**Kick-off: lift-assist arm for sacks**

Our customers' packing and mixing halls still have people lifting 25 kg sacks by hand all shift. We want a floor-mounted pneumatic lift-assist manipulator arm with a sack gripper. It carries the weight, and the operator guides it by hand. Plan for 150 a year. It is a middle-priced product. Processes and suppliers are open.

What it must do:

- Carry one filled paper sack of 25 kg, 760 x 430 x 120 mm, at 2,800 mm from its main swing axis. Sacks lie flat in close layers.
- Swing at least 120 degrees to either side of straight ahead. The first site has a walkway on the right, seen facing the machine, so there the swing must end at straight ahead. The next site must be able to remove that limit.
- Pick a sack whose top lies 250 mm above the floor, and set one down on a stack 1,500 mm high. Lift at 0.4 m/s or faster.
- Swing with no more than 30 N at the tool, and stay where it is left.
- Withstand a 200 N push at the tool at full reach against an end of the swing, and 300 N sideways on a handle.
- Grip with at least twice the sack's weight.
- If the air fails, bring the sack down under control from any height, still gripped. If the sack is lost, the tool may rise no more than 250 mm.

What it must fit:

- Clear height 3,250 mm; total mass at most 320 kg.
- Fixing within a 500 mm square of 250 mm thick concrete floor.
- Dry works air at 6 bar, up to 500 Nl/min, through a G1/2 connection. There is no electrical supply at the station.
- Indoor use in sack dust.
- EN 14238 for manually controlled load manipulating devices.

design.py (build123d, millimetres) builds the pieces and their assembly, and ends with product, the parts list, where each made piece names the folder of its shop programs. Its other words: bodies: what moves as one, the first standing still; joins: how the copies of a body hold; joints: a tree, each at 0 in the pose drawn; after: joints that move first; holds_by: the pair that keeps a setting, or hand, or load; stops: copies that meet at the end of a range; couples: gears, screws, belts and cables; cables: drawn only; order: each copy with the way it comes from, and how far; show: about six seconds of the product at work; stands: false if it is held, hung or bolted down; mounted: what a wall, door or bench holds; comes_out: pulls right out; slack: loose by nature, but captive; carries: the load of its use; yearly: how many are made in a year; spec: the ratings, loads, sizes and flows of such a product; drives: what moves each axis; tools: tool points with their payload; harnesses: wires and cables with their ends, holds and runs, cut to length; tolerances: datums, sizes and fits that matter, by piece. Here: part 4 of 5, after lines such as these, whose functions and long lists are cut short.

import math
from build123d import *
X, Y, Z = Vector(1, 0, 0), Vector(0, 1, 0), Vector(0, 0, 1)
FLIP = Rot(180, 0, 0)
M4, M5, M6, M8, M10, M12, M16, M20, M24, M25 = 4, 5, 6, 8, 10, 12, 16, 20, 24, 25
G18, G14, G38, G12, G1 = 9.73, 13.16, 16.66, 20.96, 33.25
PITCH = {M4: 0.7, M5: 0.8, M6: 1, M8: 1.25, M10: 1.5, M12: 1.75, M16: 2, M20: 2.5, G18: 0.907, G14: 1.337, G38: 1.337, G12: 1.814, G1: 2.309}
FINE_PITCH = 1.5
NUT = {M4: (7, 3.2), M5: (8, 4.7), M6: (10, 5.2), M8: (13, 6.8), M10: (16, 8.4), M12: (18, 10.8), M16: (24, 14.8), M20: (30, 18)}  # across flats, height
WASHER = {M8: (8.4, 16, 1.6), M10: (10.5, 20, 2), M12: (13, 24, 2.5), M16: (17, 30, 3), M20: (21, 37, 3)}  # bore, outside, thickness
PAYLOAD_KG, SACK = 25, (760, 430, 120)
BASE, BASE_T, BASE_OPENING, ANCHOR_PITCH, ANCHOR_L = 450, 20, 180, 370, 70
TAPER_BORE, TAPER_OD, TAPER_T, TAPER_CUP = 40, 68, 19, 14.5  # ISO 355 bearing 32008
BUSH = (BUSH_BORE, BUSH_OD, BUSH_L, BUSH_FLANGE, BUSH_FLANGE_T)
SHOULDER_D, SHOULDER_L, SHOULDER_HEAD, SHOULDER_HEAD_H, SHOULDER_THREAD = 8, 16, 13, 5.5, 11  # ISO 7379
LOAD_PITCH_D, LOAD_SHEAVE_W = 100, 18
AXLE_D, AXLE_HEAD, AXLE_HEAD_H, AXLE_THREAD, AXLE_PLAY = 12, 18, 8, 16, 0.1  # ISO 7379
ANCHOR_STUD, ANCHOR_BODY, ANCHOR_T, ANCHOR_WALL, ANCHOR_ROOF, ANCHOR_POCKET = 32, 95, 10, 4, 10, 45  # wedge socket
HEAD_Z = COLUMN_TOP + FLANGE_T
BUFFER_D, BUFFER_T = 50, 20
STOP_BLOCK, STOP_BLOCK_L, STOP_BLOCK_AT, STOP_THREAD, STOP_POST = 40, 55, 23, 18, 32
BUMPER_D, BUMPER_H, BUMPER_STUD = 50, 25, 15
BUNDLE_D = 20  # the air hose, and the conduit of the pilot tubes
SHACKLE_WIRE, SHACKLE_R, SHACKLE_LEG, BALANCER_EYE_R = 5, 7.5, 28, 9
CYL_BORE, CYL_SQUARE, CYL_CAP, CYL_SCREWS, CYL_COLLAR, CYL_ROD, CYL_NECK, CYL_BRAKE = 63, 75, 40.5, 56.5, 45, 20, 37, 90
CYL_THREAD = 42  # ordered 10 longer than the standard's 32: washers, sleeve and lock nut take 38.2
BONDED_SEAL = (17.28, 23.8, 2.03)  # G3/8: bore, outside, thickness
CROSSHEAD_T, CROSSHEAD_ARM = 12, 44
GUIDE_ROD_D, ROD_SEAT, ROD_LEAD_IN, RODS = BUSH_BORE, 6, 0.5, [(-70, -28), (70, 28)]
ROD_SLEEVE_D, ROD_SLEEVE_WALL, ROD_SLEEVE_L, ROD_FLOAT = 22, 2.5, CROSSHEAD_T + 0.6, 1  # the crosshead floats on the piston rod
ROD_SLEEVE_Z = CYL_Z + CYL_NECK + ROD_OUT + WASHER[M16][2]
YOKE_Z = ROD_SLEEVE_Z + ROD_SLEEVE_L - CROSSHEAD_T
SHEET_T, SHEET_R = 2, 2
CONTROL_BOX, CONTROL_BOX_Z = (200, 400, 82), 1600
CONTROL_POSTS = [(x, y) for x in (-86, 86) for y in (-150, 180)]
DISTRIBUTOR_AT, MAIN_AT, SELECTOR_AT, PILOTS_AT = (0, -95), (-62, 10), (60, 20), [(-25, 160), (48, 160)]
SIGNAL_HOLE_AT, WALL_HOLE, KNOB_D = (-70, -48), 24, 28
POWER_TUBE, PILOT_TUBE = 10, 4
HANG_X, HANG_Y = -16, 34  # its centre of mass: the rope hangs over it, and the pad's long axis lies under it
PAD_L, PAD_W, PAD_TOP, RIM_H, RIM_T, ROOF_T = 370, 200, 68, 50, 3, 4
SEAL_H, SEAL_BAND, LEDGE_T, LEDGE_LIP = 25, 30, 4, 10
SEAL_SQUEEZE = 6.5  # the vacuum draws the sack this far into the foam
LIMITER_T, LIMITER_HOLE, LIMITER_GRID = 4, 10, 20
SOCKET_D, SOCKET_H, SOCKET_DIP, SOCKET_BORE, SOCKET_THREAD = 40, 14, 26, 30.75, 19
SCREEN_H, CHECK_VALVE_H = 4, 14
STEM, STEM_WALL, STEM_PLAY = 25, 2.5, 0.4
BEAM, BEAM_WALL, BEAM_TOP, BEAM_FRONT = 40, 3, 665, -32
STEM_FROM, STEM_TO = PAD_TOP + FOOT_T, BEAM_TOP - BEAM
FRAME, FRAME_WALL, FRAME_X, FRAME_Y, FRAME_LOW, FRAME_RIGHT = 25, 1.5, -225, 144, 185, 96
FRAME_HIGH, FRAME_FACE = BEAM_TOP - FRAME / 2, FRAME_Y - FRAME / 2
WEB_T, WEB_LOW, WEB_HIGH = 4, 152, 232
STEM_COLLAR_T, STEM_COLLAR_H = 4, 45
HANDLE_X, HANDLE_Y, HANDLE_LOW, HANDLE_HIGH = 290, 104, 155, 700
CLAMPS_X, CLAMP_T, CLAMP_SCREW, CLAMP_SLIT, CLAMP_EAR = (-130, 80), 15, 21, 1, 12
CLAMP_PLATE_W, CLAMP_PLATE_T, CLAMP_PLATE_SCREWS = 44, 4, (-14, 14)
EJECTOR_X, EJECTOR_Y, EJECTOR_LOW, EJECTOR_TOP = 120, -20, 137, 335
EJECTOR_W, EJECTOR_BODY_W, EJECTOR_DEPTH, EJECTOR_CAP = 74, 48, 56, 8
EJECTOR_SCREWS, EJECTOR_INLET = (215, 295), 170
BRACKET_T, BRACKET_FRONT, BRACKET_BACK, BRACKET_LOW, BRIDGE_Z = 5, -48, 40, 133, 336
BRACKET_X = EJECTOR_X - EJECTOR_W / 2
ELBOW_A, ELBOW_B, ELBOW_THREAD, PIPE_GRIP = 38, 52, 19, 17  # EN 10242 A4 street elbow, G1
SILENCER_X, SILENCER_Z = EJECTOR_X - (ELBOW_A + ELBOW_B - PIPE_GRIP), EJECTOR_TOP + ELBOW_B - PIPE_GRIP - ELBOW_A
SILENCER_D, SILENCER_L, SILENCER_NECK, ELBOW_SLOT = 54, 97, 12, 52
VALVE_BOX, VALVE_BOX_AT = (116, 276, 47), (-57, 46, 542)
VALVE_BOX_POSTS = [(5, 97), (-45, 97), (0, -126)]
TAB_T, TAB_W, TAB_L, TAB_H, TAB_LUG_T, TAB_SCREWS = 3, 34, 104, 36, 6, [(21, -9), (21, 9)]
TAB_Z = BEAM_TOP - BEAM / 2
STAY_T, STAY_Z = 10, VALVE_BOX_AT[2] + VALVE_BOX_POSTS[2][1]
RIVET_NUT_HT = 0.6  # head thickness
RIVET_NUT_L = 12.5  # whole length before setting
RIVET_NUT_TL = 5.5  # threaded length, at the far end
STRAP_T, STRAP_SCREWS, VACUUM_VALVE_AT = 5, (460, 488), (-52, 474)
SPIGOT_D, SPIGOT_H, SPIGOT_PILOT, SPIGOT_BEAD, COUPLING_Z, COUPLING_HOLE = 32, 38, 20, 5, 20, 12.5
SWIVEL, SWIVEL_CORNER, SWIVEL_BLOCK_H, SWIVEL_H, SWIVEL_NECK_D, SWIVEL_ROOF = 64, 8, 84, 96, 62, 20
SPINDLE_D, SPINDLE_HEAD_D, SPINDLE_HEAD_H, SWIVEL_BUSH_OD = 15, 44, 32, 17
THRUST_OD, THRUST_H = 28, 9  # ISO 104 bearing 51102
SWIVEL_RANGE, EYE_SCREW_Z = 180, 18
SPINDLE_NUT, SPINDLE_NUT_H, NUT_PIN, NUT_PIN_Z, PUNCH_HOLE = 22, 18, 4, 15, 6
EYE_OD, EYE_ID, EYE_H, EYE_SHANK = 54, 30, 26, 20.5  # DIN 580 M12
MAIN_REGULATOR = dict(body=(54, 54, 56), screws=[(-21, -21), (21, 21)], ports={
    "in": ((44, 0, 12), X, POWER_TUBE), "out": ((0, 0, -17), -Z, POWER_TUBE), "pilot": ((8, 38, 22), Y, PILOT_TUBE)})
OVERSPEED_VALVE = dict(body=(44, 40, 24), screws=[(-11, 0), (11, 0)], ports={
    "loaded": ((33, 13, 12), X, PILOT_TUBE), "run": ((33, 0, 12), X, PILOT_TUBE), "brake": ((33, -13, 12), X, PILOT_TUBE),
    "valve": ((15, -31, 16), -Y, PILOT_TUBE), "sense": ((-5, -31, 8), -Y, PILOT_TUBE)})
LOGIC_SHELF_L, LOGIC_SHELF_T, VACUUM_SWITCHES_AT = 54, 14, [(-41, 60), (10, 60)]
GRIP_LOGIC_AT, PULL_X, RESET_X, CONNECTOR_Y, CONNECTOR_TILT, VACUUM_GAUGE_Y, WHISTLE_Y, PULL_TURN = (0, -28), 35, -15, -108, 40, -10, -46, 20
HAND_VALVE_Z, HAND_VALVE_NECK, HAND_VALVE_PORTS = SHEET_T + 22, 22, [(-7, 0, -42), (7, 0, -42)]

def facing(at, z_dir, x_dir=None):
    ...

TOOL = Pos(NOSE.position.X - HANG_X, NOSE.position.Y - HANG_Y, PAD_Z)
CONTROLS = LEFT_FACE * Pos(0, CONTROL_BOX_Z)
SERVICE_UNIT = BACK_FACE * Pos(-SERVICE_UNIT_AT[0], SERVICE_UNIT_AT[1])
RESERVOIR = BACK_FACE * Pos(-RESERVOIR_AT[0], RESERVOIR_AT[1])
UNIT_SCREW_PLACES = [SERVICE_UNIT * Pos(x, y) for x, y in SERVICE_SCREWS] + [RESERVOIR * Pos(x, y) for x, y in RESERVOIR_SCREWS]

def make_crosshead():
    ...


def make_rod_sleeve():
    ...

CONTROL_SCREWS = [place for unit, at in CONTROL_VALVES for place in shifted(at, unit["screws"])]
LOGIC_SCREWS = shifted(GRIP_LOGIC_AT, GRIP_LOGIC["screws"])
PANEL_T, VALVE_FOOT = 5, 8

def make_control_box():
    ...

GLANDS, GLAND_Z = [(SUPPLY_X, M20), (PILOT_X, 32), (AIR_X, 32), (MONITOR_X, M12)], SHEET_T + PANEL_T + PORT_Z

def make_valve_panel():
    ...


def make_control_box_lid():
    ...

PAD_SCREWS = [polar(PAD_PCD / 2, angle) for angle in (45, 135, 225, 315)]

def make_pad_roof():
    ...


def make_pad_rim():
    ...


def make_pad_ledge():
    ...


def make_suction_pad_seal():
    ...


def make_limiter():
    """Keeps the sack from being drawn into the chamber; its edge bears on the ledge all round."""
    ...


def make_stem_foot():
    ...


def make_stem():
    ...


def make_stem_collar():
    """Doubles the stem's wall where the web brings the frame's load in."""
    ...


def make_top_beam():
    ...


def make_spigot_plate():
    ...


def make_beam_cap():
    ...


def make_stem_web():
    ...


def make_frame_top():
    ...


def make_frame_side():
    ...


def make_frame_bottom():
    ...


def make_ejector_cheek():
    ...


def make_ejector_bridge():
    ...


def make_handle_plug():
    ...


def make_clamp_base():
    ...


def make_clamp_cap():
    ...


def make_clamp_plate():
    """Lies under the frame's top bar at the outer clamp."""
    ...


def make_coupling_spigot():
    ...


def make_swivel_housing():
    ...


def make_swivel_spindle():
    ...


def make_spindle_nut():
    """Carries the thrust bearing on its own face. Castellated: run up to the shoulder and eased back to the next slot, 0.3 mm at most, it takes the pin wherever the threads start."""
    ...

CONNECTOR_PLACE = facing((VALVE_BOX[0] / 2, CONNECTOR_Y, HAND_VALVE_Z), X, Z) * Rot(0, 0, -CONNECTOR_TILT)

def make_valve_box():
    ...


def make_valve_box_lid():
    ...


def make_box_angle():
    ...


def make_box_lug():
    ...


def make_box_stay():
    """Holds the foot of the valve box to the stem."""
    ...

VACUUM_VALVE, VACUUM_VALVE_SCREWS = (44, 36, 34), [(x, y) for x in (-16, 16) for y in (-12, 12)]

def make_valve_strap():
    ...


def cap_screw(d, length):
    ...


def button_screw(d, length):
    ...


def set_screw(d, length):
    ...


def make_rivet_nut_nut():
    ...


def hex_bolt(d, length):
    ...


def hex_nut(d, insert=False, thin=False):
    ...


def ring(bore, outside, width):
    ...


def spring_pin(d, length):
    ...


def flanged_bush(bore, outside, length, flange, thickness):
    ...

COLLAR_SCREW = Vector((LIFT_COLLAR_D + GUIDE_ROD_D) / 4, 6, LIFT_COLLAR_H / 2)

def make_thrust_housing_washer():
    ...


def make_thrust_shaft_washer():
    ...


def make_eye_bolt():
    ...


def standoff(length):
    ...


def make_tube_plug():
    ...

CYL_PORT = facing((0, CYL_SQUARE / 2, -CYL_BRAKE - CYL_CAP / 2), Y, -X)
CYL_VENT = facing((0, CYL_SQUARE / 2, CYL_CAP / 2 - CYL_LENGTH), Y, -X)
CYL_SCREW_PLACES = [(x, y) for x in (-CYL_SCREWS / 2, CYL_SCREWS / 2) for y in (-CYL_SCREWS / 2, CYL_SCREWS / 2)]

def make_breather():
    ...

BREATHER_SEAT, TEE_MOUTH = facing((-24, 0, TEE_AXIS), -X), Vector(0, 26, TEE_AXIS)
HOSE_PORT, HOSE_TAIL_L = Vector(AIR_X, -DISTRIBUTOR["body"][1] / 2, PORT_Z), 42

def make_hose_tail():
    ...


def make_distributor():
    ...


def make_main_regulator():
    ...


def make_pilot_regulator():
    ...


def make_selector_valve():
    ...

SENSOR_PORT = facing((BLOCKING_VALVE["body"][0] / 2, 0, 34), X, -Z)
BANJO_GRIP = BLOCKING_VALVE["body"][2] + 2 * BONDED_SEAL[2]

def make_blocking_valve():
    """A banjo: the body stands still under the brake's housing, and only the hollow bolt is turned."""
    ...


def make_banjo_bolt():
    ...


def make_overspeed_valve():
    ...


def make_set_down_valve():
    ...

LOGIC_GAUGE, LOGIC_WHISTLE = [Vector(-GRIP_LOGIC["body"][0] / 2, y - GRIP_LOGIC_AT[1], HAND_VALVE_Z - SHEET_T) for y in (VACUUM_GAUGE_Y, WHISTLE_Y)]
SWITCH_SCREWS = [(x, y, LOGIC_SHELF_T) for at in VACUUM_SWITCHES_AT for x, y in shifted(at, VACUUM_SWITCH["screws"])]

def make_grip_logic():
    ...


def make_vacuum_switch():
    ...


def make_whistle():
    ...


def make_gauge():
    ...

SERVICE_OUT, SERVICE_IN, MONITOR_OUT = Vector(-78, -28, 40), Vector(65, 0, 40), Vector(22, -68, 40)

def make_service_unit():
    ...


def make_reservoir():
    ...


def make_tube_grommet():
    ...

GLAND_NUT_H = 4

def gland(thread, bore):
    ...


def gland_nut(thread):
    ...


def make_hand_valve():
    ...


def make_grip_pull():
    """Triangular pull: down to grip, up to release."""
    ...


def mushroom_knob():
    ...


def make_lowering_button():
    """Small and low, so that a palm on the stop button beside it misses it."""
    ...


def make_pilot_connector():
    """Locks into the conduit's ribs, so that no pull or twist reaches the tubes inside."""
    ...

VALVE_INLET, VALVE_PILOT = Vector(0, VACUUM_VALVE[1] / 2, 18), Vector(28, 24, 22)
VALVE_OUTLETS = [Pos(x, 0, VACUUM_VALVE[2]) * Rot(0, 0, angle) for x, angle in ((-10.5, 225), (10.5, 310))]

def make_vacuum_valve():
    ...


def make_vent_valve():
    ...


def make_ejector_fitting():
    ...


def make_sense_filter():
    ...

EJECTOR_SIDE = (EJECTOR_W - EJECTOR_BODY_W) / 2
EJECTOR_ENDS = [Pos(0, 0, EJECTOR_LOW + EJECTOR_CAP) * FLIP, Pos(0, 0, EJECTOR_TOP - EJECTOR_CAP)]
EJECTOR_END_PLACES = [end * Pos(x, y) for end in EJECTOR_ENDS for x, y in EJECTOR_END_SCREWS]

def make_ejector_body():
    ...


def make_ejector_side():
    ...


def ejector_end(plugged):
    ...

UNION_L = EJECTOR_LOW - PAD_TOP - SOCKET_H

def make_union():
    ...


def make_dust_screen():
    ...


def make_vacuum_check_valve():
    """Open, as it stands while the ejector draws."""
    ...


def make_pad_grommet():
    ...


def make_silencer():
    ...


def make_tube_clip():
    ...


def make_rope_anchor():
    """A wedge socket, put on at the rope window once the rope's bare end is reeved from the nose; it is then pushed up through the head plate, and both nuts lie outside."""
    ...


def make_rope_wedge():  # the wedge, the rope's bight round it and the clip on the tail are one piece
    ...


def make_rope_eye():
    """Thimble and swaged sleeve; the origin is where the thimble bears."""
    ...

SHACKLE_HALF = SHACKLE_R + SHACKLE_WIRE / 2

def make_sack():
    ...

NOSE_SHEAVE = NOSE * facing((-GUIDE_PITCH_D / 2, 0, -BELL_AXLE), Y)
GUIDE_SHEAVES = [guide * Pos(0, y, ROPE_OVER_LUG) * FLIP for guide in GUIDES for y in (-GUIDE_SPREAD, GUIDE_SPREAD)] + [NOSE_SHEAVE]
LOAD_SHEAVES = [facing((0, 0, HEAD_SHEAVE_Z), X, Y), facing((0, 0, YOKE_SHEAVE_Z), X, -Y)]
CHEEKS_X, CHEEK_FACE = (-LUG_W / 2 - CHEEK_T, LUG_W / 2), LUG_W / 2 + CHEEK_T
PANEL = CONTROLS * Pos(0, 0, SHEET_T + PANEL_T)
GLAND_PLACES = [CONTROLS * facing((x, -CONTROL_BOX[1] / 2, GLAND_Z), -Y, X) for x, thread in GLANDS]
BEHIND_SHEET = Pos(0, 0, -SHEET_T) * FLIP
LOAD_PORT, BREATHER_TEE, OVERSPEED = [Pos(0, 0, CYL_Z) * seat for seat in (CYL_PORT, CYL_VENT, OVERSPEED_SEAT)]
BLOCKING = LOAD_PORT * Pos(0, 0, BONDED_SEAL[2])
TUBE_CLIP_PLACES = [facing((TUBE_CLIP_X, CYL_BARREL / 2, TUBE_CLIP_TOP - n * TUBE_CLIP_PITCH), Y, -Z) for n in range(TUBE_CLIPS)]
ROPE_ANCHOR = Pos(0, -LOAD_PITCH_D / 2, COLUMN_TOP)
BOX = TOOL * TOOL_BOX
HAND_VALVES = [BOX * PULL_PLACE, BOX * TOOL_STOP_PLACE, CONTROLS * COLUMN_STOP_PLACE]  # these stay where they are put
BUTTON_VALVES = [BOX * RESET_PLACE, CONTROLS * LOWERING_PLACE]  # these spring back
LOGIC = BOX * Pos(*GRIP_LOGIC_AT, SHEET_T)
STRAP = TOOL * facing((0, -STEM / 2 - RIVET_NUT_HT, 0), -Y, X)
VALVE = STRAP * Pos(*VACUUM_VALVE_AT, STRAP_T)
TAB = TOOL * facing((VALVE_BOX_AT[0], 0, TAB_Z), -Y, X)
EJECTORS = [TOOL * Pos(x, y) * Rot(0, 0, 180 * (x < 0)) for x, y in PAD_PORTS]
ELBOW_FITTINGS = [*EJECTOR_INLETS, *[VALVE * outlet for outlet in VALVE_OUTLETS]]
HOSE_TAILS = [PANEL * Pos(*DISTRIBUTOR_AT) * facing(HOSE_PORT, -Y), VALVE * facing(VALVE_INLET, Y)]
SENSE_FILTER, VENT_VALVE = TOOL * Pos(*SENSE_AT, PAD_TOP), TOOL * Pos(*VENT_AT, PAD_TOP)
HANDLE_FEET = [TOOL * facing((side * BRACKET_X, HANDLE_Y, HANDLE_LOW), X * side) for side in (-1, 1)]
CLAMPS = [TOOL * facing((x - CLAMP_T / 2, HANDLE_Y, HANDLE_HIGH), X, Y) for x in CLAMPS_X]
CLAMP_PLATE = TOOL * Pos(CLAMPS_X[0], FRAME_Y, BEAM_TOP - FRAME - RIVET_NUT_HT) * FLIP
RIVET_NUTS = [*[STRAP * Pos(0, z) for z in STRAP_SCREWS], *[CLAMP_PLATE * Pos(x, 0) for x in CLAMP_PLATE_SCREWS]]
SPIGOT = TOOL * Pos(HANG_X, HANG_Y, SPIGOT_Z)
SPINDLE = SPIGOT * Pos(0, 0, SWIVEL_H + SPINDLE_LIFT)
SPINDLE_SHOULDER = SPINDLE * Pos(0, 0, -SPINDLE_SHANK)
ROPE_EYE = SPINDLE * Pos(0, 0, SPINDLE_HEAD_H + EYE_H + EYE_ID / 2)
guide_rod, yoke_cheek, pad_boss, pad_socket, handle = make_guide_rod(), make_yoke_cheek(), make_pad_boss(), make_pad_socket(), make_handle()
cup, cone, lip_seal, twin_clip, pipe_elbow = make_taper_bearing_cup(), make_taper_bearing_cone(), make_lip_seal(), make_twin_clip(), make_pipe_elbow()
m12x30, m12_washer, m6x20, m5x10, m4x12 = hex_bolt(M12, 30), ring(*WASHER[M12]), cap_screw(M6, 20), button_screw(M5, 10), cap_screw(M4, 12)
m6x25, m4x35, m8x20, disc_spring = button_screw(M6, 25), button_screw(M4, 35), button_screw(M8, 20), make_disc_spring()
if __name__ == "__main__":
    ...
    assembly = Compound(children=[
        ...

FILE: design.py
        BREATHER_TEE * BREATHER_SEAT * make_breather(),  # Breather-1
        OVERSPEED * make_overspeed_valve(),  # Overspeed valve-1
        *[OVERSPEED * Pos(x, y, VALVE_FOOT) * cap_screw(M4, 16) for x, y in OVERSPEED_VALVE["screws"]],  # Overspeed valve screw
        *[place * make_tube_clip() for place in TUBE_CLIP_PLACES],  # Tube clip
        BLOCKING * make_blocking_valve(),  # Blocking valve-1
        *[LOAD_PORT * Pos(0, 0, z) * ring(*BONDED_SEAL) for z in (0, BANJO_GRIP - BONDED_SEAL[2])],  # Bonded seal
        LOAD_PORT * Pos(0, 0, BANJO_GRIP) * make_banjo_bolt(),  # Banjo bolt-1
        BLOCKING * SENSOR_PORT * make_set_down_valve(),  # Set-down valve-1
        Pos(0, 0, YOKE_Z) * make_crosshead(),  # Crosshead-1
        *[Rot(0, 0, a) * facing((CHEEKS_X[1], 0, YOKE_Z + CROSSHEAD_T), X, Y) * yoke_cheek for a in (180, 0)],  # Yoke cheek
        *[Pos(x, y, YOKE_Z) * FLIP * flanged_bush(*BUSH) for x, y in RODS],  # Guide bush
        Pos(0, 0, ROD_SLEEVE_Z) * make_rod_sleeve(),  # Rod sleeve-1
        *[Pos(0, 0, ROD_SLEEVE_Z + z) * ring(*WASHER[M16]) for z in (-WASHER[M16][2], ROD_SLEEVE_L)],  # Rod washer
        Pos(0, 0, ROD_SLEEVE_Z + ROD_SLEEVE_L + WASHER[M16][2]) * hex_nut(M16, True),  # Piston rod nut-1
        ROPE_ANCHOR * make_rope_anchor(),  # Rope anchor-1
        ROPE_ANCHOR * make_rope_wedge(),  # Rope wedge-1
        *[Pos(0, -LOAD_PITCH_D / 2, z) * hex_nut(M8) for z in (HEAD_Z, HEAD_Z + NUT[M8][1])],  # Rope anchor nut
        SERVICE_UNIT * make_service_unit(),  # Air service unit-1
        RESERVOIR * make_reservoir(),  # Air reservoir-1
        *[place * Pos(0, 0, 4) * m5x10 for place in UNIT_SCREW_PLACES],  # Unit screw with thread lock
        CONTROLS * make_control_box(),  # Control box-1
        CONTROLS * Pos(0, 0, SHEET_T) * make_valve_panel(),  # Valve panel-1
        PANEL * Pos(*SIGNAL_HOLE_AT) * make_tube_grommet(),  # Tube grommet-1
        *[PANEL * Pos(x, y) * standoff(CONTROL_BOX[2] - SHEET_T - PANEL_T) for x, y in CONTROL_POSTS],  # Control box standoff
        CONTROLS * Pos(0, 0, CONTROL_BOX[2]) * make_control_box_lid(),  # Control box lid-1
        *[CONTROLS * Pos(x, y, CONTROL_BOX[2] + SHEET_T) * m5x10 for x, y in CONTROL_POSTS],  # Control lid screw
        PANEL * Pos(*DISTRIBUTOR_AT) * make_distributor(),  # Distributor-1
        PANEL * Pos(*MAIN_AT) * make_main_regulator(),  # Main regulator-1
        PANEL * Pos(*MAIN_AT, MAIN_REGULATOR["body"][2]) * make_gauge(),  # Balance gauge-1
        PANEL * Pos(*SELECTOR_AT) * make_selector_valve(),  # Selector valve-1
        *[PANEL * Pos(*at) * make_pilot_regulator() for at in PILOTS_AT],  # Pilot regulator
        *[PANEL * Pos(x, y, VALVE_FOOT) * m4x12 for x, y in CONTROL_SCREWS],  # Panel screw
        GLAND_PLACES[0] * gland(GLANDS[0][1], POWER_TUBE),  # Supply gland-1
        GLAND_PLACES[0] * BEHIND_SHEET * gland_nut(GLANDS[0][1]),  # Supply gland nut-1
        *[place * gland(GLANDS[1][1], BUNDLE_D) for place in GLAND_PLACES[1:3]],  # Hose gland
        *[place * BEHIND_SHEET * gland_nut(GLANDS[1][1]) for place in GLAND_PLACES[1:3]],  # Hose gland nut
        GLAND_PLACES[3] * gland(M12, PILOT_TUBE),  # Monitor gland-1
        GLAND_PLACES[3] * BEHIND_SHEET * gland_nut(M12),  # Monitor gland nut-1
        *[place * make_hose_tail() for place in HOSE_TAILS],  # Hose tail
        ROPE_EYE * make_rope_eye(),  # Rope eye-1
        SPINDLE * Pos(0, 0, SPINDLE_HEAD_H) * make_eye_bolt(),  # Eye bolt-1
        SPINDLE * make_swivel_spindle(),  # Swivel spindle-1
        SPINDLE * facing((0, SPINDLE_HEAD_D / 2, EYE_SCREW_Z), Y) * set_screw(M6, 16),  # Eye set screw-1
        SPINDLE_SHOULDER * make_thrust_shaft_washer(),  # Thrust bearing shaft washer-1
        SPINDLE_SHOULDER * Pos(0, 0, THRUST_H) * FLIP * make_thrust_housing_washer(),  # Thrust bearing housing washer-1
        SPINDLE_SHOULDER * FLIP * Rot(0, 0, 90) * make_spindle_nut(),  # Spindle nut-1
        SPINDLE_SHOULDER * facing((-SPINDLE_NUT / 2, 0, -NUT_PIN_Z), X) * spring_pin(NUT_PIN, SPINDLE_NUT),  # Nut pin-1
        SPIGOT * make_swivel_housing(),  # Swivel housing-1
        SPIGOT * Pos(0, 0, SWIVEL_H) * flanged_bush(SPINDLE_D, SWIVEL_BUSH_OD, 17, 23, 1),  # Swivel bush-1
        SPIGOT * make_coupling_spigot(),  # Coupling spigot-1
        SPIGOT * facing((-SWIVEL / 2, 0, COUPLING_Z), -X) * hex_bolt(M12, 80),  # Coupling bolt-1
        SPIGOT * facing((SWIVEL / 2, 0, COUPLING_Z), X) * hex_nut(M12, True),  # Coupling nut-1

        TOOL * Pos(HANG_X, HANG_Y, BEAM_TOP) * make_spigot_plate(),  # Spigot plate-1
        TOOL * Pos(0, 0, TAB_Z) * Rot(0, 0, 90) * make_top_beam(),  # Top beam-1
        TOOL * facing((0, BEAM_FRONT, TAB_Z), -Y, X) * make_beam_cap(),  # Beam cap-1
        TOOL * Rot(0, -90, 0) * make_stem(),  # Stem-1
        TOOL * Pos(0, 0, PAD_TOP) * make_stem_foot(),  # Stem foot-1
        TOOL * facing((0, -STEM / 2 - STEM_COLLAR_T, WEB_HIGH - STEM_COLLAR_H / 2), Y, X) * make_stem_collar(),  # Stem collar-1
        TOOL * facing((-WEB_T / 2, 0, 0), X, Y) * make_stem_web(),  # Stem web-1
        TOOL * Pos(FRAME_X, FRAME_Y, FRAME_HIGH) * FLIP * make_frame_top(),  # Frame top-1
        TOOL * facing((FRAME_X, FRAME_Y, FRAME_LOW), X, Z) * make_frame_side(),  # Frame side-1
        TOOL * Pos(FRAME_X, FRAME_Y, FRAME_LOW) * make_frame_bottom(),  # Frame bottom-1
        *[TOOL * facing((x, FRAME_Y, z), X, Y) * make_tube_plug() for x, z in ((FRAME_RIGHT, FRAME_HIGH), (FRAME / 2, FRAME_LOW))],  # Tube plug
        TOOL * Pos(0, 0, BRIDGE_Z) * make_ejector_bridge(),  # Ejector bridge-1
        *[TOOL * facing((x, 0, 0), X, Y) * make_ejector_cheek() for x in (-BRACKET_X, BRACKET_X - BRACKET_T)],  # Ejector cheek
        *[TOOL * Pos(0, HANDLE_Y) * Rot(0, 0, a) * handle for a in (180, 0)],  # Handle
        *[foot * make_handle_plug() for foot in HANDLE_FEET],  # Handle plug
        *[foot * FLIP * Pos(0, 0, BRACKET_T) * ring(*WASHER[M8]) for foot in HANDLE_FEET],  # Handle washer
        *[foot * FLIP * Pos(0, 0, BRACKET_T + WASHER[M8][2]) * hex_bolt(M8, 20) for foot in HANDLE_FEET],  # Handle bolt
        *[clamp * make_clamp_base() for clamp in CLAMPS],  # Clamp base
        *[clamp * make_clamp_cap() for clamp in CLAMPS],  # Clamp cap
        *[clamp * facing((x, CLAMP_EAR, CLAMP_T / 2), Y) * m6x25 for clamp in CLAMPS for x in (-CLAMP_SCREW, CLAMP_SCREW)],  # Clamp screw
        CLAMP_PLATE * make_clamp_plate(),  # Clamp plate-1
        *[CLAMP_PLATE * Pos(x, 0, CLAMP_PLATE_T) * cap_screw(M5, 20) for x in CLAMP_PLATE_SCREWS],  # Clamp plate screw
        TOOL * Pos(0, 0, PAD_TOP - ROOF_T) * make_pad_roof(),  # Pad roof-1
        TOOL * Pos(0, 0, PAD_TOP - RIM_H) * make_pad_rim(),  # Pad rim-1
        TOOL * Pos(0, 0, SEAL_H) * make_pad_ledge(),  # Pad ledge-1
        TOOL * make_suction_pad_seal(),  # Suction pad seal-1
        *[TOOL * Pos(x, y, SEAL_H) * pad_boss for x, y in PAD_SCREWS],  # Pad boss
        *[TOOL * Pos(x, y, STEM_FROM) * m8x20 for x, y in PAD_SCREWS],  # Pad screw
        TOOL * Pos(0, 0, SEAL_H - LIMITER_T) * make_limiter(),  # Limiter-1
        *[TOOL * Pos(x, y, SEAL_H - LIMITER_T) * FLIP * m5x10 for x, y in PAD_SCREWS],  # Limiter screw with thread lock
        *[ejector * Pos(0, 0, PAD_TOP) * pad_socket for ejector in EJECTORS],  # Pad socket
        *[ejector * Pos(0, 0, PAD_TOP) * make_pad_grommet() for ejector in EJECTORS],  # Pad grommet
        *[ejector * Pos(0, 0, PAD_TOP - SOCKET_DIP) * make_dust_screen() for ejector in EJECTORS],  # Dust screen
        *[ejector * Pos(0, 0, PAD_TOP - SOCKET_DIP + SCREEN_H) * make_vacuum_check_valve() for ejector in EJECTORS],  # Vacuum check valve
        *[ejector * Pos(0, 0, PAD_TOP + SOCKET_H) * make_union() for ejector in EJECTORS],  # Union
        *[ejector * make_ejector_body() for ejector in EJECTORS],  # Ejector body
        *[ejector * Rot(0, 0, a) * make_ejector_side() for ejector in EJECTORS for a in (0, 180)],  # Ejector side
        *[ejector * EJECTOR_ENDS[0] * ejector_end(False) for ejector in EJECTORS],  # Ejector end
        *[ejector * EJECTOR_ENDS[1] * ejector_end(True) for ejector in EJECTORS],  # Ejector head
        *[ejector * place * Pos(0, 0, EJECTOR_CAP - M4) * m4x12 for ejector in EJECTORS for place in EJECTOR_END_PLACES],  # Ejector end screw
        *[ejector * facing((EJECTOR_W / 2, 0, z), X) * cap_screw(M5, 80) for ejector in EJECTORS for z in EJECTOR_SCREWS],  # Ejector screw
        *[place * make_ejector_fitting() for place in ELBOW_FITTINGS],  # Ejector fitting
        *[ejector * Pos(0, 0, EJECTOR_TOP + ELBOW_B - PIPE_GRIP) * turn * pipe_elbow for ejector in EJECTORS
          for turn in (Rot(0, 0, 180), facing((SILENCER_X - EJECTOR_X, 0, 0), -X, -Z))],  # Pipe elbow
        *[ejector * Pos(SILENCER_X - EJECTOR_X, 0, SILENCER_Z) * make_silencer() for ejector in EJECTORS],  # Silencer
        SENSE_FILTER * make_sense_filter(),  # Sense filter-1
        VENT_VALVE * make_vent_valve(),  # Vent valve-1
        *[place * Pos(0, 0, -RIVET_NUT_HT) * make_rivet_nut_nut() for place in RIVET_NUTS],  # Rivet nut
        STRAP * make_valve_strap(),  # Valve strap-1
        *[STRAP * Pos(0, z, STRAP_T) * button_screw(M5, 16) for z in STRAP_SCREWS],  # Strap screw with thread lock
        VALVE * make_vacuum_valve(),  # Vacuum valve-1
        *[VALVE * Pos(x, y, VALVE_FOOT) * m4x12 for x, y in VACUUM_VALVE_SCREWS],  # Vacuum valve screw
        TAB * Pos(0, 0, -TAB_T - TAB_LUG_T) * make_box_lug(),  # Box lug-1
        TAB * facing((0, 0, 0), -Z, Y) * make_box_angle(),  # Box angle-1
        *[TAB * Pos(x, y) * m5x10 for x, y in TAB_SCREWS],  # Box angle screw
        TOOL * Pos(0, 0, STAY_Z - STAY_T / 2) * make_box_stay(),  # Box stay-1
        BOX * make_valve_box(),  # Valve box-1
        *[BOX * Pos(x, y, SHEET_T) * standoff(VALVE_BOX[2] - SHEET_T) for x, y in VALVE_BOX_POSTS],  # Valve box standoff
        *[BOX * Pos(x, y, -TAB_T) * FLIP * hex_nut(M5, True) for x, y in VALVE_BOX_POSTS[:2]],  # Standoff nut
        BOX * Pos(0, 0, VALVE_BOX[2]) * make_valve_box_lid(),  # Valve box lid-1
        *[BOX * Pos(x, y, VALVE_BOX[2] + SHEET_T) * m5x10 for x, y in VALVE_BOX_POSTS],  # Valve lid screw
        LOGIC * make_grip_logic(),  # Grip logic-1
        *[BOX * Pos(x, y, SHEET_T + VALVE_FOOT) * cap_screw(M4, 16) for x, y in LOGIC_SCREWS],  # Logic screw
        *[BOX * Pos(x, y) * FLIP * hex_nut(M4, True) for x, y in LOGIC_SCREWS],  # Logic nut
        *[LOGIC * Pos(x, y, LOGIC_SHELF_T) * make_vacuum_switch() for x, y in VACUUM_SWITCHES_AT],  # Vacuum switch
        *[LOGIC * Pos(x, y, z + VALVE_FOOT) * cap_screw(M4, 16) for x, y, z in SWITCH_SCREWS],  # Vacuum switch screw
        LOGIC * facing(LOGIC_GAUGE, -X) * make_gauge(),  # Vacuum gauge-1
        LOGIC * facing(LOGIC_WHISTLE, -X) * make_whistle(),  # Whistle-1
        BOX * CONNECTOR_PLACE * make_pilot_connector(),  # Pilot connector-1
        BOX * CONNECTOR_PLACE * BEHIND_SHEET * gland_nut(M25),  # Connector nut-1
        *[place * make_hand_valve() for place in HAND_VALVES],  # Hand valve
        *[place * make_hand_valve() for place in BUTTON_VALVES],  # Button valve
        *[place * gland_nut(HAND_VALVE_NECK) for place in HAND_VALVES + BUTTON_VALVES],  # Hand valve nut
        HAND_VALVES[0] * Rot(0, 0, -PULL_TURN) * make_grip_pull(),  # Grip pull-1
        *[place * mushroom_knob() for place in HAND_VALVES[1:]],  # Stop button
        BUTTON_VALVES[0] * mushroom_knob(),  # Reset button-1
        BUTTON_VALVES[1] * make_lowering_button(),  # Lowering button-1
        TOOL * Pos(0, HANG_Y, SEAL_SQUEEZE) * make_sack(),  # Sack-1
    ])


# ---------------------------------------------------------------- product

GREEN, YELLOW, GREY = "#52bb2f paint", "#dfc91f paint", "#cfd1cf paint"
ZINC, ALUMINIUM, BLACK = "zinc steel", "anodised aluminium", "black plastic"
S235, S355, DC01, FREE_CUTTING, AL6061 = "mild steel S235", "structural steel S355", "steel DC01", "free-cutting steel 11SMnPb30", "aluminium 6061-T6"


def made(material, finish, *names):
    return {name: {"folder": name.lower().replace(" ", "_"), "material": material, "finish": finish} for name in names}


def standard(size, *names):
    return {name: {"bought": size} for name in names}


def unit(name, sold_as, material, finish, grams, *threads):
    return {name: {"bought": sold_as, "material": material, "finish": finish, "grams": grams, "threads": list(threads)}}


def male(d, at, along, length, pitch=None):
    return {"male": True, "d": d, "pitch": pitch or PITCH[d], "from": Vector(at), "to": Vector(at) + along * length}


def female(*thread):
    return {**male(*thread), "male": False}


def each(name, *numbers):
    return [f"{name}-{n}" for n in numbers]


def copies(name, last, first=1):
    return each(name, *range(first, last + 1))


def one(*names, n=1):
    return [f"{name}-{n}" for name in names]


def point(place, *at):
    return (place * Pos(*at)).position if at else place.position


def way(place, along=Z):
    return point(place, along) - place.position


def put(names, side=Z, travel=60):
    return {"put": [names] if isinstance(names, str) else names, "from": side, "travel": travel}


def group(name, first, *steps):
    return {"group": name, "steps": [{"put": [first] if isinstance(first, str) else first}, *steps]}


def joined(how, name, *others):
    return [[name, other, how] for other in others]


ORIGIN = (0, 0, 0)
CYLINDER = (f"ISO 15552 low-friction air cylinder 63 x 900, 1682 N pull at 6 bar, rod thread M16x1.5 extended to {CYL_THREAD} long, "
            "with spring-applied one-way rod brake against retraction, 2450 N, opened by 3 bar through a quick-exhaust valve")
WEDGE_SOCKET = "wedge socket with M8 stud, wedge and tail clip, for 3 mm wire rope, holds 4.6 kN"
TAPER, THRUST = "taper roller bearing 32008, 40 x 68 x 19", "axial ball bearing 51102 with its cage on the shaft washer, 10.6 kN"
EJECTOR, SPRING_BALANCER = "multistage vacuum ejector G1, -0.75 bar, 120 Nl/min at 6 bar", "spring balancer 0.4 to 1 kg, 1.6 m cord, with stop ball and hose carrier"
PIECES = {
    **made(S355, GREEN, "Column tube", "Head plate", "Head cheek", "Head web", "Upper lug", "Lower lug", "Inner hub", "Inner tube", "Inner bar", "Outer hub", "Outer tube", "Crank tube",
           "Crank end plate", "Stop arm", "Stop angle"),
    **made(S235, GREEN, "Base plate", "Gusset", "Column flange", "Inner end plate", "Nose band", "Nose plate", "Stop socket", "Stop post", "Stop block", "Stop pad", "Striker", "Crank lug"),
    **made(DC01, GREEN, "Service cover", "Hatch cover"),
    **made("alloy steel 42CrMo4", "ground steel", "Slew pin", "Elbow pin"),
    **made(AL6061, ALUMINIUM, "Bearing cap", "Rope bell", "Swivel housing", "Valve panel"),
    **made(S355, ZINC, "Guide base", "Guide cover", "Cylinder plate", "Crosshead", "Yoke cheek", "Valve strap", "Crush tube", "Rod sleeve", "Nose cover"),
    **made("steel C45", ZINC, "Guide sheave", "Load sheave", "Swivel spindle", "Spindle nut", "Brake bell", "Brake presser"),
    **made(FREE_CUTTING, ZINC, "Guide collar", "Load collar", "Nose collar", "Pad socket"),
    **made("acetal (POM)", "#c9cbc8 plastic", "Rope bush"),
    **made("hardened shaft steel", "ground steel", "Guide rod"),
    **made(DC01, GREY, "Control box", "Control box lid"),
    **made("aluminium 5052-H32", GREY, "Valve box", "Valve box lid"),
    **made(S235, YELLOW, "Pad roof", "Pad rim", "Pad ledge", "Pad boss", "Stem foot", "Stem", "Stem collar", "Top beam", "Beam cap", "Stem web", "Frame top", "Frame side", "Clamp plate",
           "Frame bottom", "Ejector bridge", "Ejector cheek", "Handle", "Handle plug", "Clamp base", "Clamp cap", "Spigot plate", "Coupling spigot", "Box angle", "Box lug", "Box stay"),
    **made("aluminium 5052-H32", "aluminium", "Limiter"),
    **made("foam", "#2a2620 rubber", "Suction pad seal"),
    **standard("ISO4017 M12x30", "Head bolt"), **standard("ISO4017 M12x80", "Coupling bolt"), **standard("ISO4017 M12x90", "Stop bolt"),
    **standard("ISO4762 M8x16", "Post screw"), **standard("ISO4017 M16x40", "Levelling screw"), **standard("ISO4017 M10x75", "Angle bolt"),
    **standard("ISO4762 M10x30", "Rod screw"), **standard("ISO4762 M8x30", "Cylinder screw"), **standard("ISO4017 M8x55", "Rope keeper bolt"),
    **standard("ISO4762 M6x30", "Nose cover screw"), **standard("ISO4762 M6x20", "Cap screw"), **standard("ISO4762 M6x16", "Nose screw", "Collar screw"), **standard("ISO4762 M5x80", "Ejector screw"),
    **standard("ISO4762 M4x12", "Panel screw", "Vacuum valve screw", "Ejector end screw", "Tie screw"),
    **standard("ISO4762 M4x16", "Logic screw", "Overspeed valve screw", "Vacuum switch screw"), **standard("ISO4762 M5x20", "Clamp plate screw"),
    **standard("ISO7380 M8x20", "Pad screw", "Steady screw"), **standard("ISO7380 M6x25", "Guide axle screw", "Clamp screw"), **standard("ISO7380 M4x35", "Clip screw"),
    **standard("ISO7380 M5x10", "Cover screw", "Unit screw with thread lock", "Control lid screw", "Limiter screw with thread lock", "Box angle screw", "Valve lid screw"),
    **standard("ISO7380 M5x16", "Strap screw with thread lock"), **standard("ISO4017 M8x20", "Handle bolt"), **standard("ISO7089 M8", "Handle washer", "Steady washer"), **standard("ISO4026 M6x16", "Eye set screw"),
    **standard("ISO4032 M20", "Anchor nut"), **standard("ISO4032 M12", "Stop lock nut"), **standard("ISO10511 M16x1.5", "Piston rod nut"),
    **standard("ISO7040 M12", "Coupling nut"), **standard("ISO7040 M10", "Axle nut", "Angle nut"), **standard("ISO4032 M8", "Rope anchor nut"),
    **standard("ISO7040 M5", "Standoff nut"), **standard("ISO10511 M4", "Logic nut"),
    **standard("ISO7089 M20", "Anchor washer"), **standard("ISO7089 M10", "Angle washer"), **standard("ISO7089 M12", "Head washer"), **standard("ISO7089 M16", "Rod washer"),
    **standard("ISO2338 10x24", "Head dowel"), **standard("ISO2338 12x28", "Stop dowel"), **standard("ISO2338 10x70", "Nose axle"),
    **standard("ISO4026 M8x16", "Brake screw"), **standard("ISO4035 M8", "Brake lock nut"),
    **standard("BEARING 6000", "Guide bearing outer ring", "Guide bearing inner ring"), **standard("BEARING 6202", "Load bearing outer ring", "Load bearing inner ring"),
    **unit("Floor anchor", "bonded floor anchor M20, 170 deep in the concrete", "steel", ZINC, 170, male(M20, ORIGIN, Z, ANCHOR_L)),  # only what stands above the floor is drawn
    **unit("Taper bearing cup", TAPER, "bearing steel 100Cr6", "ground steel", 89),
    **unit("Taper bearing cone", TAPER, "bearing steel 100Cr6", "ground steel", 181),
    **unit("Thrust bearing housing washer", THRUST, "bearing steel 100Cr6", "ground steel", 9),
    **unit("Thrust bearing shaft washer", THRUST, "bearing steel 100Cr6", "ground steel", 14),
    **unit("Lip seal", "rotary shaft seal 40 x 62 x 7, type A, nbr", "rubber", "black rubber", 27),
    **unit("Cross pin", "slotted spring pin ISO 8752 8 x 60, heavy duty, 42.76 kN", "spring steel", "blackened steel", 14),
    **unit("Angle pin", "slotted spring pin ISO 8752 5 x 14", "spring steel", "blackened steel", 1.3),
    **unit("Key pin", "slotted spring pin ISO 8752 5 x 14", "spring steel", "blackened steel", 1.3),
    **unit("Nut pin", "slotted spring pin ISO 8752 4 x 22", "spring steel", "blackened steel", 1.3),
    **unit("Brake drive pin", "slotted spring pin ISO 8752 6 x 16", "spring steel", "blackened steel", 2.1),
    **unit("Brake lining", "moulded friction washer 84 x 70 x 3, friction 0.4 on steel", "phenolic friction lining", "#4a443c plastic", 10),
    **unit("Disc spring", "disc spring DIN 2093 C, 40 x 20.4 x 1, 2.3 high when free, 876 N at half travel", "spring steel", "blackened steel", 7.3),
    **unit("Axle bolt", "shoulder screw 12 x 90, M10, ISO 7379, 12.9", "steel", "blackened steel", 102, male(M10, ORIGIN, -Z, AXLE_THREAD)),
    **unit("Nose spacer", "aluminium round spacer M6 x 10, plain, outside 12", "aluminium", "aluminium", 2.2),
    **unit("Lift stop collar", "slit clamping collar 20 x 40 x 15, M6, holds 4 kN", "steel", "blackened steel", 100, female(M6, COLLAR_SCREW - Y * 7, -Y, 10)),
    **unit("Lift buffer", "polyurethane buffer ring 19.5 x 40 x 12", "rubber", "black rubber", 14),
    **unit("Hole plug", "hole plug 25 mm, flat head 30, panel 3 to 6", "PA6", "#52bb2f plastic", 2),
    **unit("Pivot lock nut", "self-locking slotted bearing nut GUK M40x1.5", "steel", ZINC, 105, female(TAPER_BORE, ORIGIN, Z, 11, FINE_PITCH)),
    **unit("Grease nipple", "cone-headed greaser M6", "steel", ZINC, 3, male(M6, ORIGIN, -Z, 5.5)),
    **unit("Circlip", "bore circlip DIN 472 35 x 1.5, groove 37 x 1.6", "spring steel", "blackened steel", 3),
    **unit("Guide bush", "flanged plain bush 20 x 23 x 16.5, flange 30, plastic", "PA6", "dark grey plastic", 3),
    **unit("Pin bush", "flanged composite bush 20 x 23 x 16.5, flange 30", "mild steel strip with sintered bronze and PTFE lining", "tin-plated steel", 15.7),
    **unit("Shoulder screw", "shoulder screw 8 x 16, M6, ISO 7379, 12.9, with locking patch", "steel", "blackened steel", 13.5, male(M6, ORIGIN, -Z, SHOULDER_THREAD)),
    **unit("Bearing shield", "pressed steel sealing ring for taper roller bearing 32008", "steel", ZINC, 7),
    **unit("Rivet nut", "blind rivet nut M5, reduced head, sheet 0.5-3, steel", "steel", ZINC, 1.64, female(M5, Z * (RIVET_NUT_HT - RIVET_NUT_L), Z, RIVET_NUT_TL)),  # drawn before it is set
    **unit("Tube grommet", "sleeve grommet for a 24 mm hole, 12 grip", "rubber", "black rubber", 5),
    **unit("Swivel bush", "flanged plain bush 15 x 17 x 17, flange 23, plastic", "PA6", "dark grey plastic", 1.5),
    **unit("Eye bolt", "eye bolt DIN580 M12, 340 kg, steel C15E, zinc-plated", "steel", ZINC, 163, male(M12, ORIGIN, -Z, EYE_SHANK)),
    **unit("Stop buffer", "rubber stop buffer 50 x 20 on a steel plate, tapped M12, 70 Shore A", "rubber", "black rubber", 75, female(M12, Z * BUFFER_T, -Z, 10)),
    **unit("Rubber bumper", "rubber buffer with stud 50 x 25, M10 x 15, 70 Shore A", "rubber", "black rubber", 95, male(M10, ORIGIN, -Z, BUMPER_STUD)),
    **unit("Hose clip", "twin hose clip 2 x 20 mm, hinged", "PA6", BLACK, 30),
    **unit("Tube clip", "self-adhesive hinged clip for 4 mm tube", "PA6", "white plastic", 1),
    **unit("Hose tie", "cable tie 7.6 x 300 with a screw-mount head", "PA6", "white plastic", 4),
    **unit("Tube plug", "tube end plug for tube 25 x 25 x 1-2.5", "polyethylene", "#dfc91f plastic", 4),
    **unit("Shackle bow", "long D shackle 5 mm, 100 kg", "steel", "blackened steel", 16, female(M5, -X * SHACKLE_HALF, X, SHACKLE_WIRE)),
    **unit("Shackle pin", "shackle screw pin M5 x 20", "steel", "blackened steel", 5, male(M5, ORIGIN, -Z, 2 * SHACKLE_HALF)),
    **unit("Balancer case", SPRING_BALANCER, "aluminium", YELLOW, 330),
    **unit("Balancer drum", SPRING_BALANCER, "PA6", "#e4e8ea plastic", 260),
    **unit("Hose hanger", SPRING_BALANCER, "PA6", BLACK, 25),  # ball, cord clamp and hose ring are one piece
    **unit("Hanger sleeve", SPRING_BALANCER, "PA6", "white plastic", 12),
    **unit("Rope anchor", WEDGE_SOCKET, "steel", ZINC, 115, male(M8, ORIGIN, Z, ANCHOR_STUD)),
    **unit("Rope wedge", WEDGE_SOCKET, "steel", ZINC, 25),
    **unit("Rope eye", "thimble and swaged sleeve on the 3 mm wire rope, 7 x 19, 5.8 kN, other end bare and fused", "steel", "blackened steel", 30),
    **unit("Lift cylinder", CYLINDER, "aluminium", ALUMINIUM, 6200, *[female(M8, (x, y, 0), -Z, 16) for x, y in CYL_SCREW_PLACES],
           *[female(G38, port.position, -Y, 10) for port in (CYL_PORT, CYL_VENT)]),
    **unit("Piston rod", CYLINDER, "chromed steel C45", "chrome", 2890, male(M16, Z * CYL_NECK, Z, CYL_THREAD, FINE_PITCH)),
    **unit("Breather", "exhaust throttle with sintered silencer G3/8, locked needle", "brass", "brass", 45, male(G38, ORIGIN, -Z, 8)),
    **unit("Breather tee", "swivel tee G3/8 male and female with sealing ring and 4 mm push-in branch", "brass", "nickel", 85, male(G38, ORIGIN, -Z, 8), female(G38, BREATHER_SEAT.position, X, 11)),
    **unit("Overspeed valve", "diaphragm amplifier 3/2 valve, normally open, trips at 5 mbar and holds itself on a second pilot, two outlets, 4 mm push-in", "aluminium", ALUMINIUM, 115),
    **unit("Blocking valve", "air-piloted 3/3 valve in a G3/8 banjo body, shut at rest, with flow fuse, exhaust throttle, one-way throttle toward the regulator and G1/8 tap, 10 bar", "aluminium", ALUMINIUM, 200,
           female(G18, SENSOR_PORT.position, -X, 8)),
    **unit("Banjo bolt", "hollow banjo bolt G3/8 x 62, sold with the blocking valve", "steel", ZINC, 95, male(G38, -Z * (BANJO_GRIP - 4), -Z, 12)),
    **unit("Bonded seal", "bonded seal G 3/8, 17.28 x 23.8 x 2.03, nitrile, 400 bar", "steel", ZINC, 2.4),  # ring and lip are one piece, as tightened
    **unit("Set-down valve", "adjustable pressure threshold valve G1/8, passes air below 1.2 bar, 4 mm push-in", "aluminium", ALUMINIUM, 70, male(G18, ORIGIN, -Z, 6)),
    **unit("Air service unit", "air service unit G1/2: lockable shut-off valve, filter regulator, gauge, pressure monitor valve set to 5 bar, 10 bar", "aluminium", "dark grey paint", 1200,
           female(G12, SERVICE_IN, -X, 14)),
    **unit("Air reservoir", "air reservoir 20 l, 11 bar, on wall rails, with inlet check valve, safety valve and drain cock", "aluminium", GREY, 4500),
    **unit("Distributor", "air distributor block with six push-in ports and one G3/8, 10 bar", "aluminium", ALUMINIUM, 380, female(G38, HOSE_PORT, Y, 11)),
    **unit("Hose tail", "hose tail G3/8 with screw-on ferrule, for 20 x 13 hose", "brass", "nickel", 70, male(G38, ORIGIN, -Z, 8)),
    **unit("Main regulator", "air-piloted precision relieving regulator, 0 to 7 bar, 10 mm push-in, gauge port G1/8", "aluminium", ALUMINIUM, 420, female(G18, Z * MAIN_REGULATOR["body"][2], -Z, 10)),
    **unit("Pilot regulator", "precision pilot regulator, 0 to 7 bar, locking knob", "aluminium", "dark grey paint", 190),
    **unit("Selector valve", "air-piloted 3/2 selector valve, 4 mm push-in, 10 bar", "aluminium", ALUMINIUM, 95),
    **unit("Balance gauge", "regulator dial gauge 40, 10 bar, G1/8", "steel", "black paint", 60, male(G18, ORIGIN, -Z, 8)),
    **unit("Vacuum gauge", "vacuum dial gauge 40, G1/8", "steel", "black paint", 60, male(G18, ORIGIN, -Z, 8)),
    **unit("Supply gland", "gland M20x1.5 for 10 mm tube", "PA6", BLACK, 11, male(GLANDS[0][1], ORIGIN, -Z, 9, FINE_PITCH)),
    **unit("Monitor gland", "gland M12x1.5 for 4 mm tube", "PA6", BLACK, 4, male(M12, ORIGIN, -Z, 9, FINE_PITCH)),
    **unit("Monitor gland nut", "gland lock nut M12x1.5", "brass", "nickel", 3, female(M12, ORIGIN, Z, GLAND_NUT_H, FINE_PITCH)),
    **unit("Hose gland", "gland M32x1.5 for 20 mm hose or conduit", "PA6", BLACK, 20, male(GLANDS[1][1], ORIGIN, -Z, 9, FINE_PITCH)),
    **unit("Supply gland nut", "gland lock nut M20x1.5", "brass", "nickel", 7, female(GLANDS[0][1], ORIGIN, Z, GLAND_NUT_H, FINE_PITCH)),
    **unit("Hose gland nut", "gland lock nut M32x1.5", "brass", "nickel", 13, female(GLANDS[1][1], ORIGIN, Z, GLAND_NUT_H, FINE_PITCH)),
    **unit("Hand valve nut", "panel lock nut M22x1", "brass", "nickel", 8, female(HAND_VALVE_NECK, ORIGIN, Z, GLAND_NUT_H, 1)),
    **unit("Control box standoff", "male-female hexagon standoff M5 x 75 + 12", "steel", ZINC, 32, male(M5, ORIGIN, -Z, 12), female(M5, Z * 75, -Z, 12)),
    **unit("Valve box standoff", "male-female hexagon standoff M5 x 45 + 12", "steel", ZINC, 19, male(M5, ORIGIN, -Z, 12), female(M5, Z * 45, -Z, 12)),
    **unit("Grip logic", "miniature pneumatic logic elements on one sub-base with brass inserts, 4 mm push-in: three memory valves, pulse valve, timer, OR, AND and NOT", "PA6", "dark grey plastic", 450,
           female(G18, LOGIC_GAUGE, X, 10), female(G18, LOGIC_WHISTLE, X, 10), *[female(M4, screw, -Z, 10) for screw in SWITCH_SCREWS]),
    **unit("Vacuum switch", "adjustable vacuum-operated 3/2 valve for a sub-base, -0.1 to -0.9 bar", "PA6", "dark grey plastic", 45),
    **unit("Whistle", "pneumatic warning whistle G1/8", "brass", "brass", 20, male(G18, ORIGIN, -Z, 8)),
    **unit("Pilot connector", "curved elbow fitting M25x1.5 for 20 mm corrugated conduit", "PA6", BLACK, 30, male(M25, ORIGIN, -Z, 9, FINE_PITCH)),
    **unit("Connector nut", "gland lock nut M25x1.5", "brass", "nickel", 10, female(M25, ORIGIN, Z, GLAND_NUT_H, FINE_PITCH)),
    **unit("Hand valve", "push-pull 3/2 panel valve, 22 mm, 4 mm push-in", "aluminium", "nickel", 90, male(HAND_VALVE_NECK, ORIGIN, Z, 22.5, 1), female(M8, Z * 22.5, -Z, 14.5)),
    **unit("Button valve", "spring-return 3/2 panel valve, open or shut at rest as piped, 22 mm, 4 mm push-in", "aluminium", "nickel", 90, male(HAND_VALVE_NECK, ORIGIN, Z, 22.5, 1),
           female(M8, Z * 22.5, -Z, 14.5)),
    **unit("Grip pull", "triangular pull knob with M8 stud", "PA6", BLACK, 50, male(M8, Z * 10, Z, 20)),
    **unit("Stop button", "red mushroom knob 36 with M8 stud", "PA6", "#c0281e plastic", 22, male(M8, Z * 10, Z, 18)),
    **unit("Reset button", "mushroom knob 36 with M8 stud", "PA6", "dark grey plastic", 22, male(M8, Z * 10, Z, 18)),
    **unit("Lowering button", "push knob 18 with M8 stud", "PA6", BLACK, 9, male(M8, Z * 10, Z, 18)),
    **unit("Vacuum valve", "air-piloted 2/2 valve, normally open, on a sub-base with a G3/8 inlet and two G1/4 outlets, 10 bar", "aluminium", "nickel", 160,
           female(G38, VALVE_INLET, -Y, 10), *[female(G14, outlet.position, -Z, 9) for outlet in VALVE_OUTLETS]),
    **unit("Vent valve", "air-piloted vacuum release valve G1/4, normally shut, 4 mm push-in", "aluminium", ALUMINIUM, 35, male(G14, ORIGIN, -Z, 6.5)),
    **unit("Vacuum check valve", "press-in non-return cartridge for a G1 port, opens at 10 mbar", "acetal (POM)", "white plastic", 6),
    **unit("Pad grommet", "vacuum pipe grommet for 40 mm pipe in a 48 mm hole, 4 grip, nbr", "rubber", "black rubber", 11),
    **unit("Ejector body", EJECTOR, "aluminium", "#8e1b24 paint", 520, *[female(M4, place.position, -way(place), 10) for place in EJECTOR_END_PLACES]),
    **unit("Ejector side", EJECTOR, "PA6", BLACK, 90, female(G14, (EJECTOR_W / 2, 0, EJECTOR_INLET), -X, EJECTOR_SIDE)),
    **unit("Ejector end", EJECTOR, "aluminium", ALUMINIUM, 68, female(G1, ORIGIN, Z, EJECTOR_CAP)),
    **unit("Ejector head", EJECTOR, "aluminium", ALUMINIUM, 71, female(G1, ORIGIN, Z, EJECTOR_CAP)),
    **unit("Ejector fitting", "brass push-in elbow fitting G1/4 for 10 mm tube", "brass", "nickel", 36, male(G14, ORIGIN, -Z, 6.5)),
    **unit("Sense filter", "in-line vacuum filter on a swivel elbow G1/8 with sealing ring, 4 mm push-in", "brass", "chrome", 70, male(G18, ORIGIN, -Z, 5)),
    **unit("Union", "galvanised union G1, male both ends, EN 10242", "cast iron", ZINC, 440, male(G1, ORIGIN, -Z, PIPE_GRIP), male(G1, Z * UNION_L, Z, PIPE_GRIP)),
    **unit("Pipe elbow", "galvanised street elbow G1, EN 10242 A4", "cast iron", ZINC, 240, male(G1, -Z * ELBOW_B, Z, ELBOW_THREAD), female(G1, X * ELBOW_A, -X, ELBOW_THREAD)),
    **unit("Silencer", "exhaust silencer G1", "PA6", "#dfc91f plastic", 90, male(G1, ORIGIN, Z, SILENCER_NECK)),
    **unit("Dust screen", "press-in mesh screen for a G1 port", "stainless steel 304", "stainless steel", 4),
    "Sack": {"bought": "filled paper sack, the load", "material": "paper", "finish": "#a67c48 paint", "grams": 1000 * PAYLOAD_KG, "prop": True},  # held by the vacuum alone
}
PIECES["Circlip"]["flexible"] = True
PIECES["Stop block"]["threads"] = [female(M12, ORIGIN, Z, STOP_THREAD)]


def axle_parts(kind, *numbers):
    return [name for n in numbers for name in [f"{kind} bearing inner ring-{n}", *each(f"{kind} collar", 2 * n - 1, 2 * n)]]


def pin_parts(n):
    """What turns with pivot pin n."""
    return [*one("Cross pin", "Pivot lock nut", "Pin bush", "Shoulder screw", "Brake bell", "Brake presser", n=n),
            *[copy for name in ("Taper bearing cone", "Bearing shield", "Brake drive pin", "Disc spring") for copy in each(name, 2 * n - 1, 2 * n)]]


def guide_parts(n):
    return [*one("Guide base", "Guide cover", n=n), *each("Guide axle screw", 2 * n - 1, 2 * n), *axle_parts("Guide", 2 * n - 1, 2 * n)]


# Body, kind and number of each sheave, the body that carries it, and its place
SHEAVES = [("head sheave", "Load", 1, "column", LOAD_SHEAVES[0]), ("yoke sheave", "Load", 2, "piston", LOAD_SHEAVES[1]),
           *[(f"guide sheave {n}", "Guide", n, "slew guide" if n < 3 else "elbow guide", GUIDE_SHEAVES[n - 1]) for n in (1, 2, 3, 4)],
           ("nose sheave", "Guide", 5, "outer link", NOSE_SHEAVE)]
BODIES = {
    "column": ["Base plate-1"],
    "inner link": [*one("Inner hub", "Inner tube", "Inner bar", "Inner end plate", "Stop pad", "Slew pin"), *pin_parts(1),
                   *one("Upper lug", "Lower lug", "Bearing cap", "Brake lining", "Brake screw", "Brake lock nut", "Grease nipple", "Rubber bumper", n=2),
                   *each("Striker", 2, 4), *each("Taper bearing cup", 3, 4), *each("Lip seal", 3, 4), *copies("Cap screw", 6, 4), *copies("Hose clip", 7, 4), *copies("Clip screw", 7, 4),
                   *copies("Hose tie", 2), *copies("Tie screw", 2)],
    "outer link": [*one("Outer hub", "Outer tube", "Crank tube", "Crank end plate", "Nose band", "Nose plate", "Rope bell", "Rope bush", "Nose axle", "Nose screw", "Nose cover", "Elbow pin",
                        "Crank lug", "Stop angle", "Angle bolt", "Crush tube", "Angle washer", "Angle nut", "Angle pin", "Shackle bow", "Shackle pin"), *pin_parts(2),
                   *one("Stop block", "Stop lock nut", "Stop bolt", "Stop buffer", n=2), *copies("Nose collar", 2), *copies("Nose spacer", 2), *copies("Nose cover screw", 2),
                   "Guide bearing inner ring-5", *each("Hose clip", 8, 9), *each("Clip screw", 8, 9)],
    "piston": [*one("Piston rod", "Crosshead", "Rod sleeve", "Piston rod nut"), *copies("Rod washer", 2), *copies("Yoke cheek", 2), *copies("Guide bush", 2), *axle_parts("Load", 2),
               *one("Axle bolt", "Axle nut", n=2), *each("Rope keeper bolt", 2, 3)],
    "rope end": one("Rope eye", "Eye bolt", "Swivel spindle", "Eye set screw", "Thrust bearing shaft washer", "Spindle nut", "Nut pin"),
    "gripper": [*one("Swivel housing", "Thrust bearing housing washer", "Swivel bush", "Coupling spigot", "Coupling bolt", "Coupling nut", "Top beam", "Beam cap", "Stem", "Stem foot",
                     "Stem web", "Frame top", "Frame side", "Frame bottom", "Ejector bridge", "Pad roof", "Pad rim", "Pad ledge", "Suction pad seal", "Limiter", "Sense filter",
                     "Valve strap", "Vacuum valve", "Box lug", "Box angle", "Valve box", "Box stay", "Valve box lid", "Grip logic", "Vacuum gauge", "Pilot connector", "Grip pull",
                     "Spigot plate", "Vent valve", "Whistle", "Connector nut", "Stem collar", "Clamp plate", "Sack",
                     "Stop button", "Button valve", "Reset button"),
                *[copy for name in ("Tube plug", "Handle", "Handle plug", "Handle washer", "Handle bolt", "Standoff nut", "Vacuum switch", "Clamp plate screw",
                                    "Ejector cheek", "Clamp base", "Clamp cap", "Pad socket", "Dust screen", "Union", "Ejector body", "Ejector end", "Ejector head", "Silencer", "Strap screw with thread lock",
                                    "Pad grommet", "Vacuum check valve", "Box angle screw", "Logic screw", "Logic nut", "Hand valve", "Hand valve nut") for copy in copies(name, 2)],
                *copies("Valve box standoff", 3), *copies("Valve lid screw", 3), *copies("Ejector fitting", 4), *copies("Vacuum valve screw", 4), *copies("Ejector end screw", 8), "Hose tail-2",
                "Hand valve nut-4", *copies("Rivet nut", 4), *copies("Vacuum switch screw", 4),
                *[copy for name in ("Clamp screw", "Pad boss", "Pad screw", "Limiter screw with thread lock", "Ejector side", "Ejector screw", "Pipe elbow") for copy in copies(name, 4)]],
    "slew guide": guide_parts(1),
    "elbow guide": guide_parts(2),
    "site stop": one("Stop post", "Stop block", "Stop lock nut", "Stop bolt", "Stop buffer"),
    "hose balancer": one("Balancer case", "Balancer drum"),
    "hose hanger": one("Hose hanger", "Hanger sleeve"),
    **{body: one(f"{kind} sheave", f"{kind} bearing outer ring", *["Circlip"] * (kind == "Load"), n=n) for body, kind, n, on, place in SHEAVES},
}

# The welds are MAG, fillets except at the mitres; those of the pad are TIG, and airtight. Bearing seats are bored after welding, and each weldment is coated before anything else goes on.
# Bought seals, bushes, pins, plugs and screens bring their own interference, and are drawn at the size of their holes
JOINS = [
    *joined("weld", "Column tube-1", "Base plate-1", "Column flange-1", *copies("Gusset", 4)), *joined("weld", "Base plate-1", *copies("Gusset", 4)),
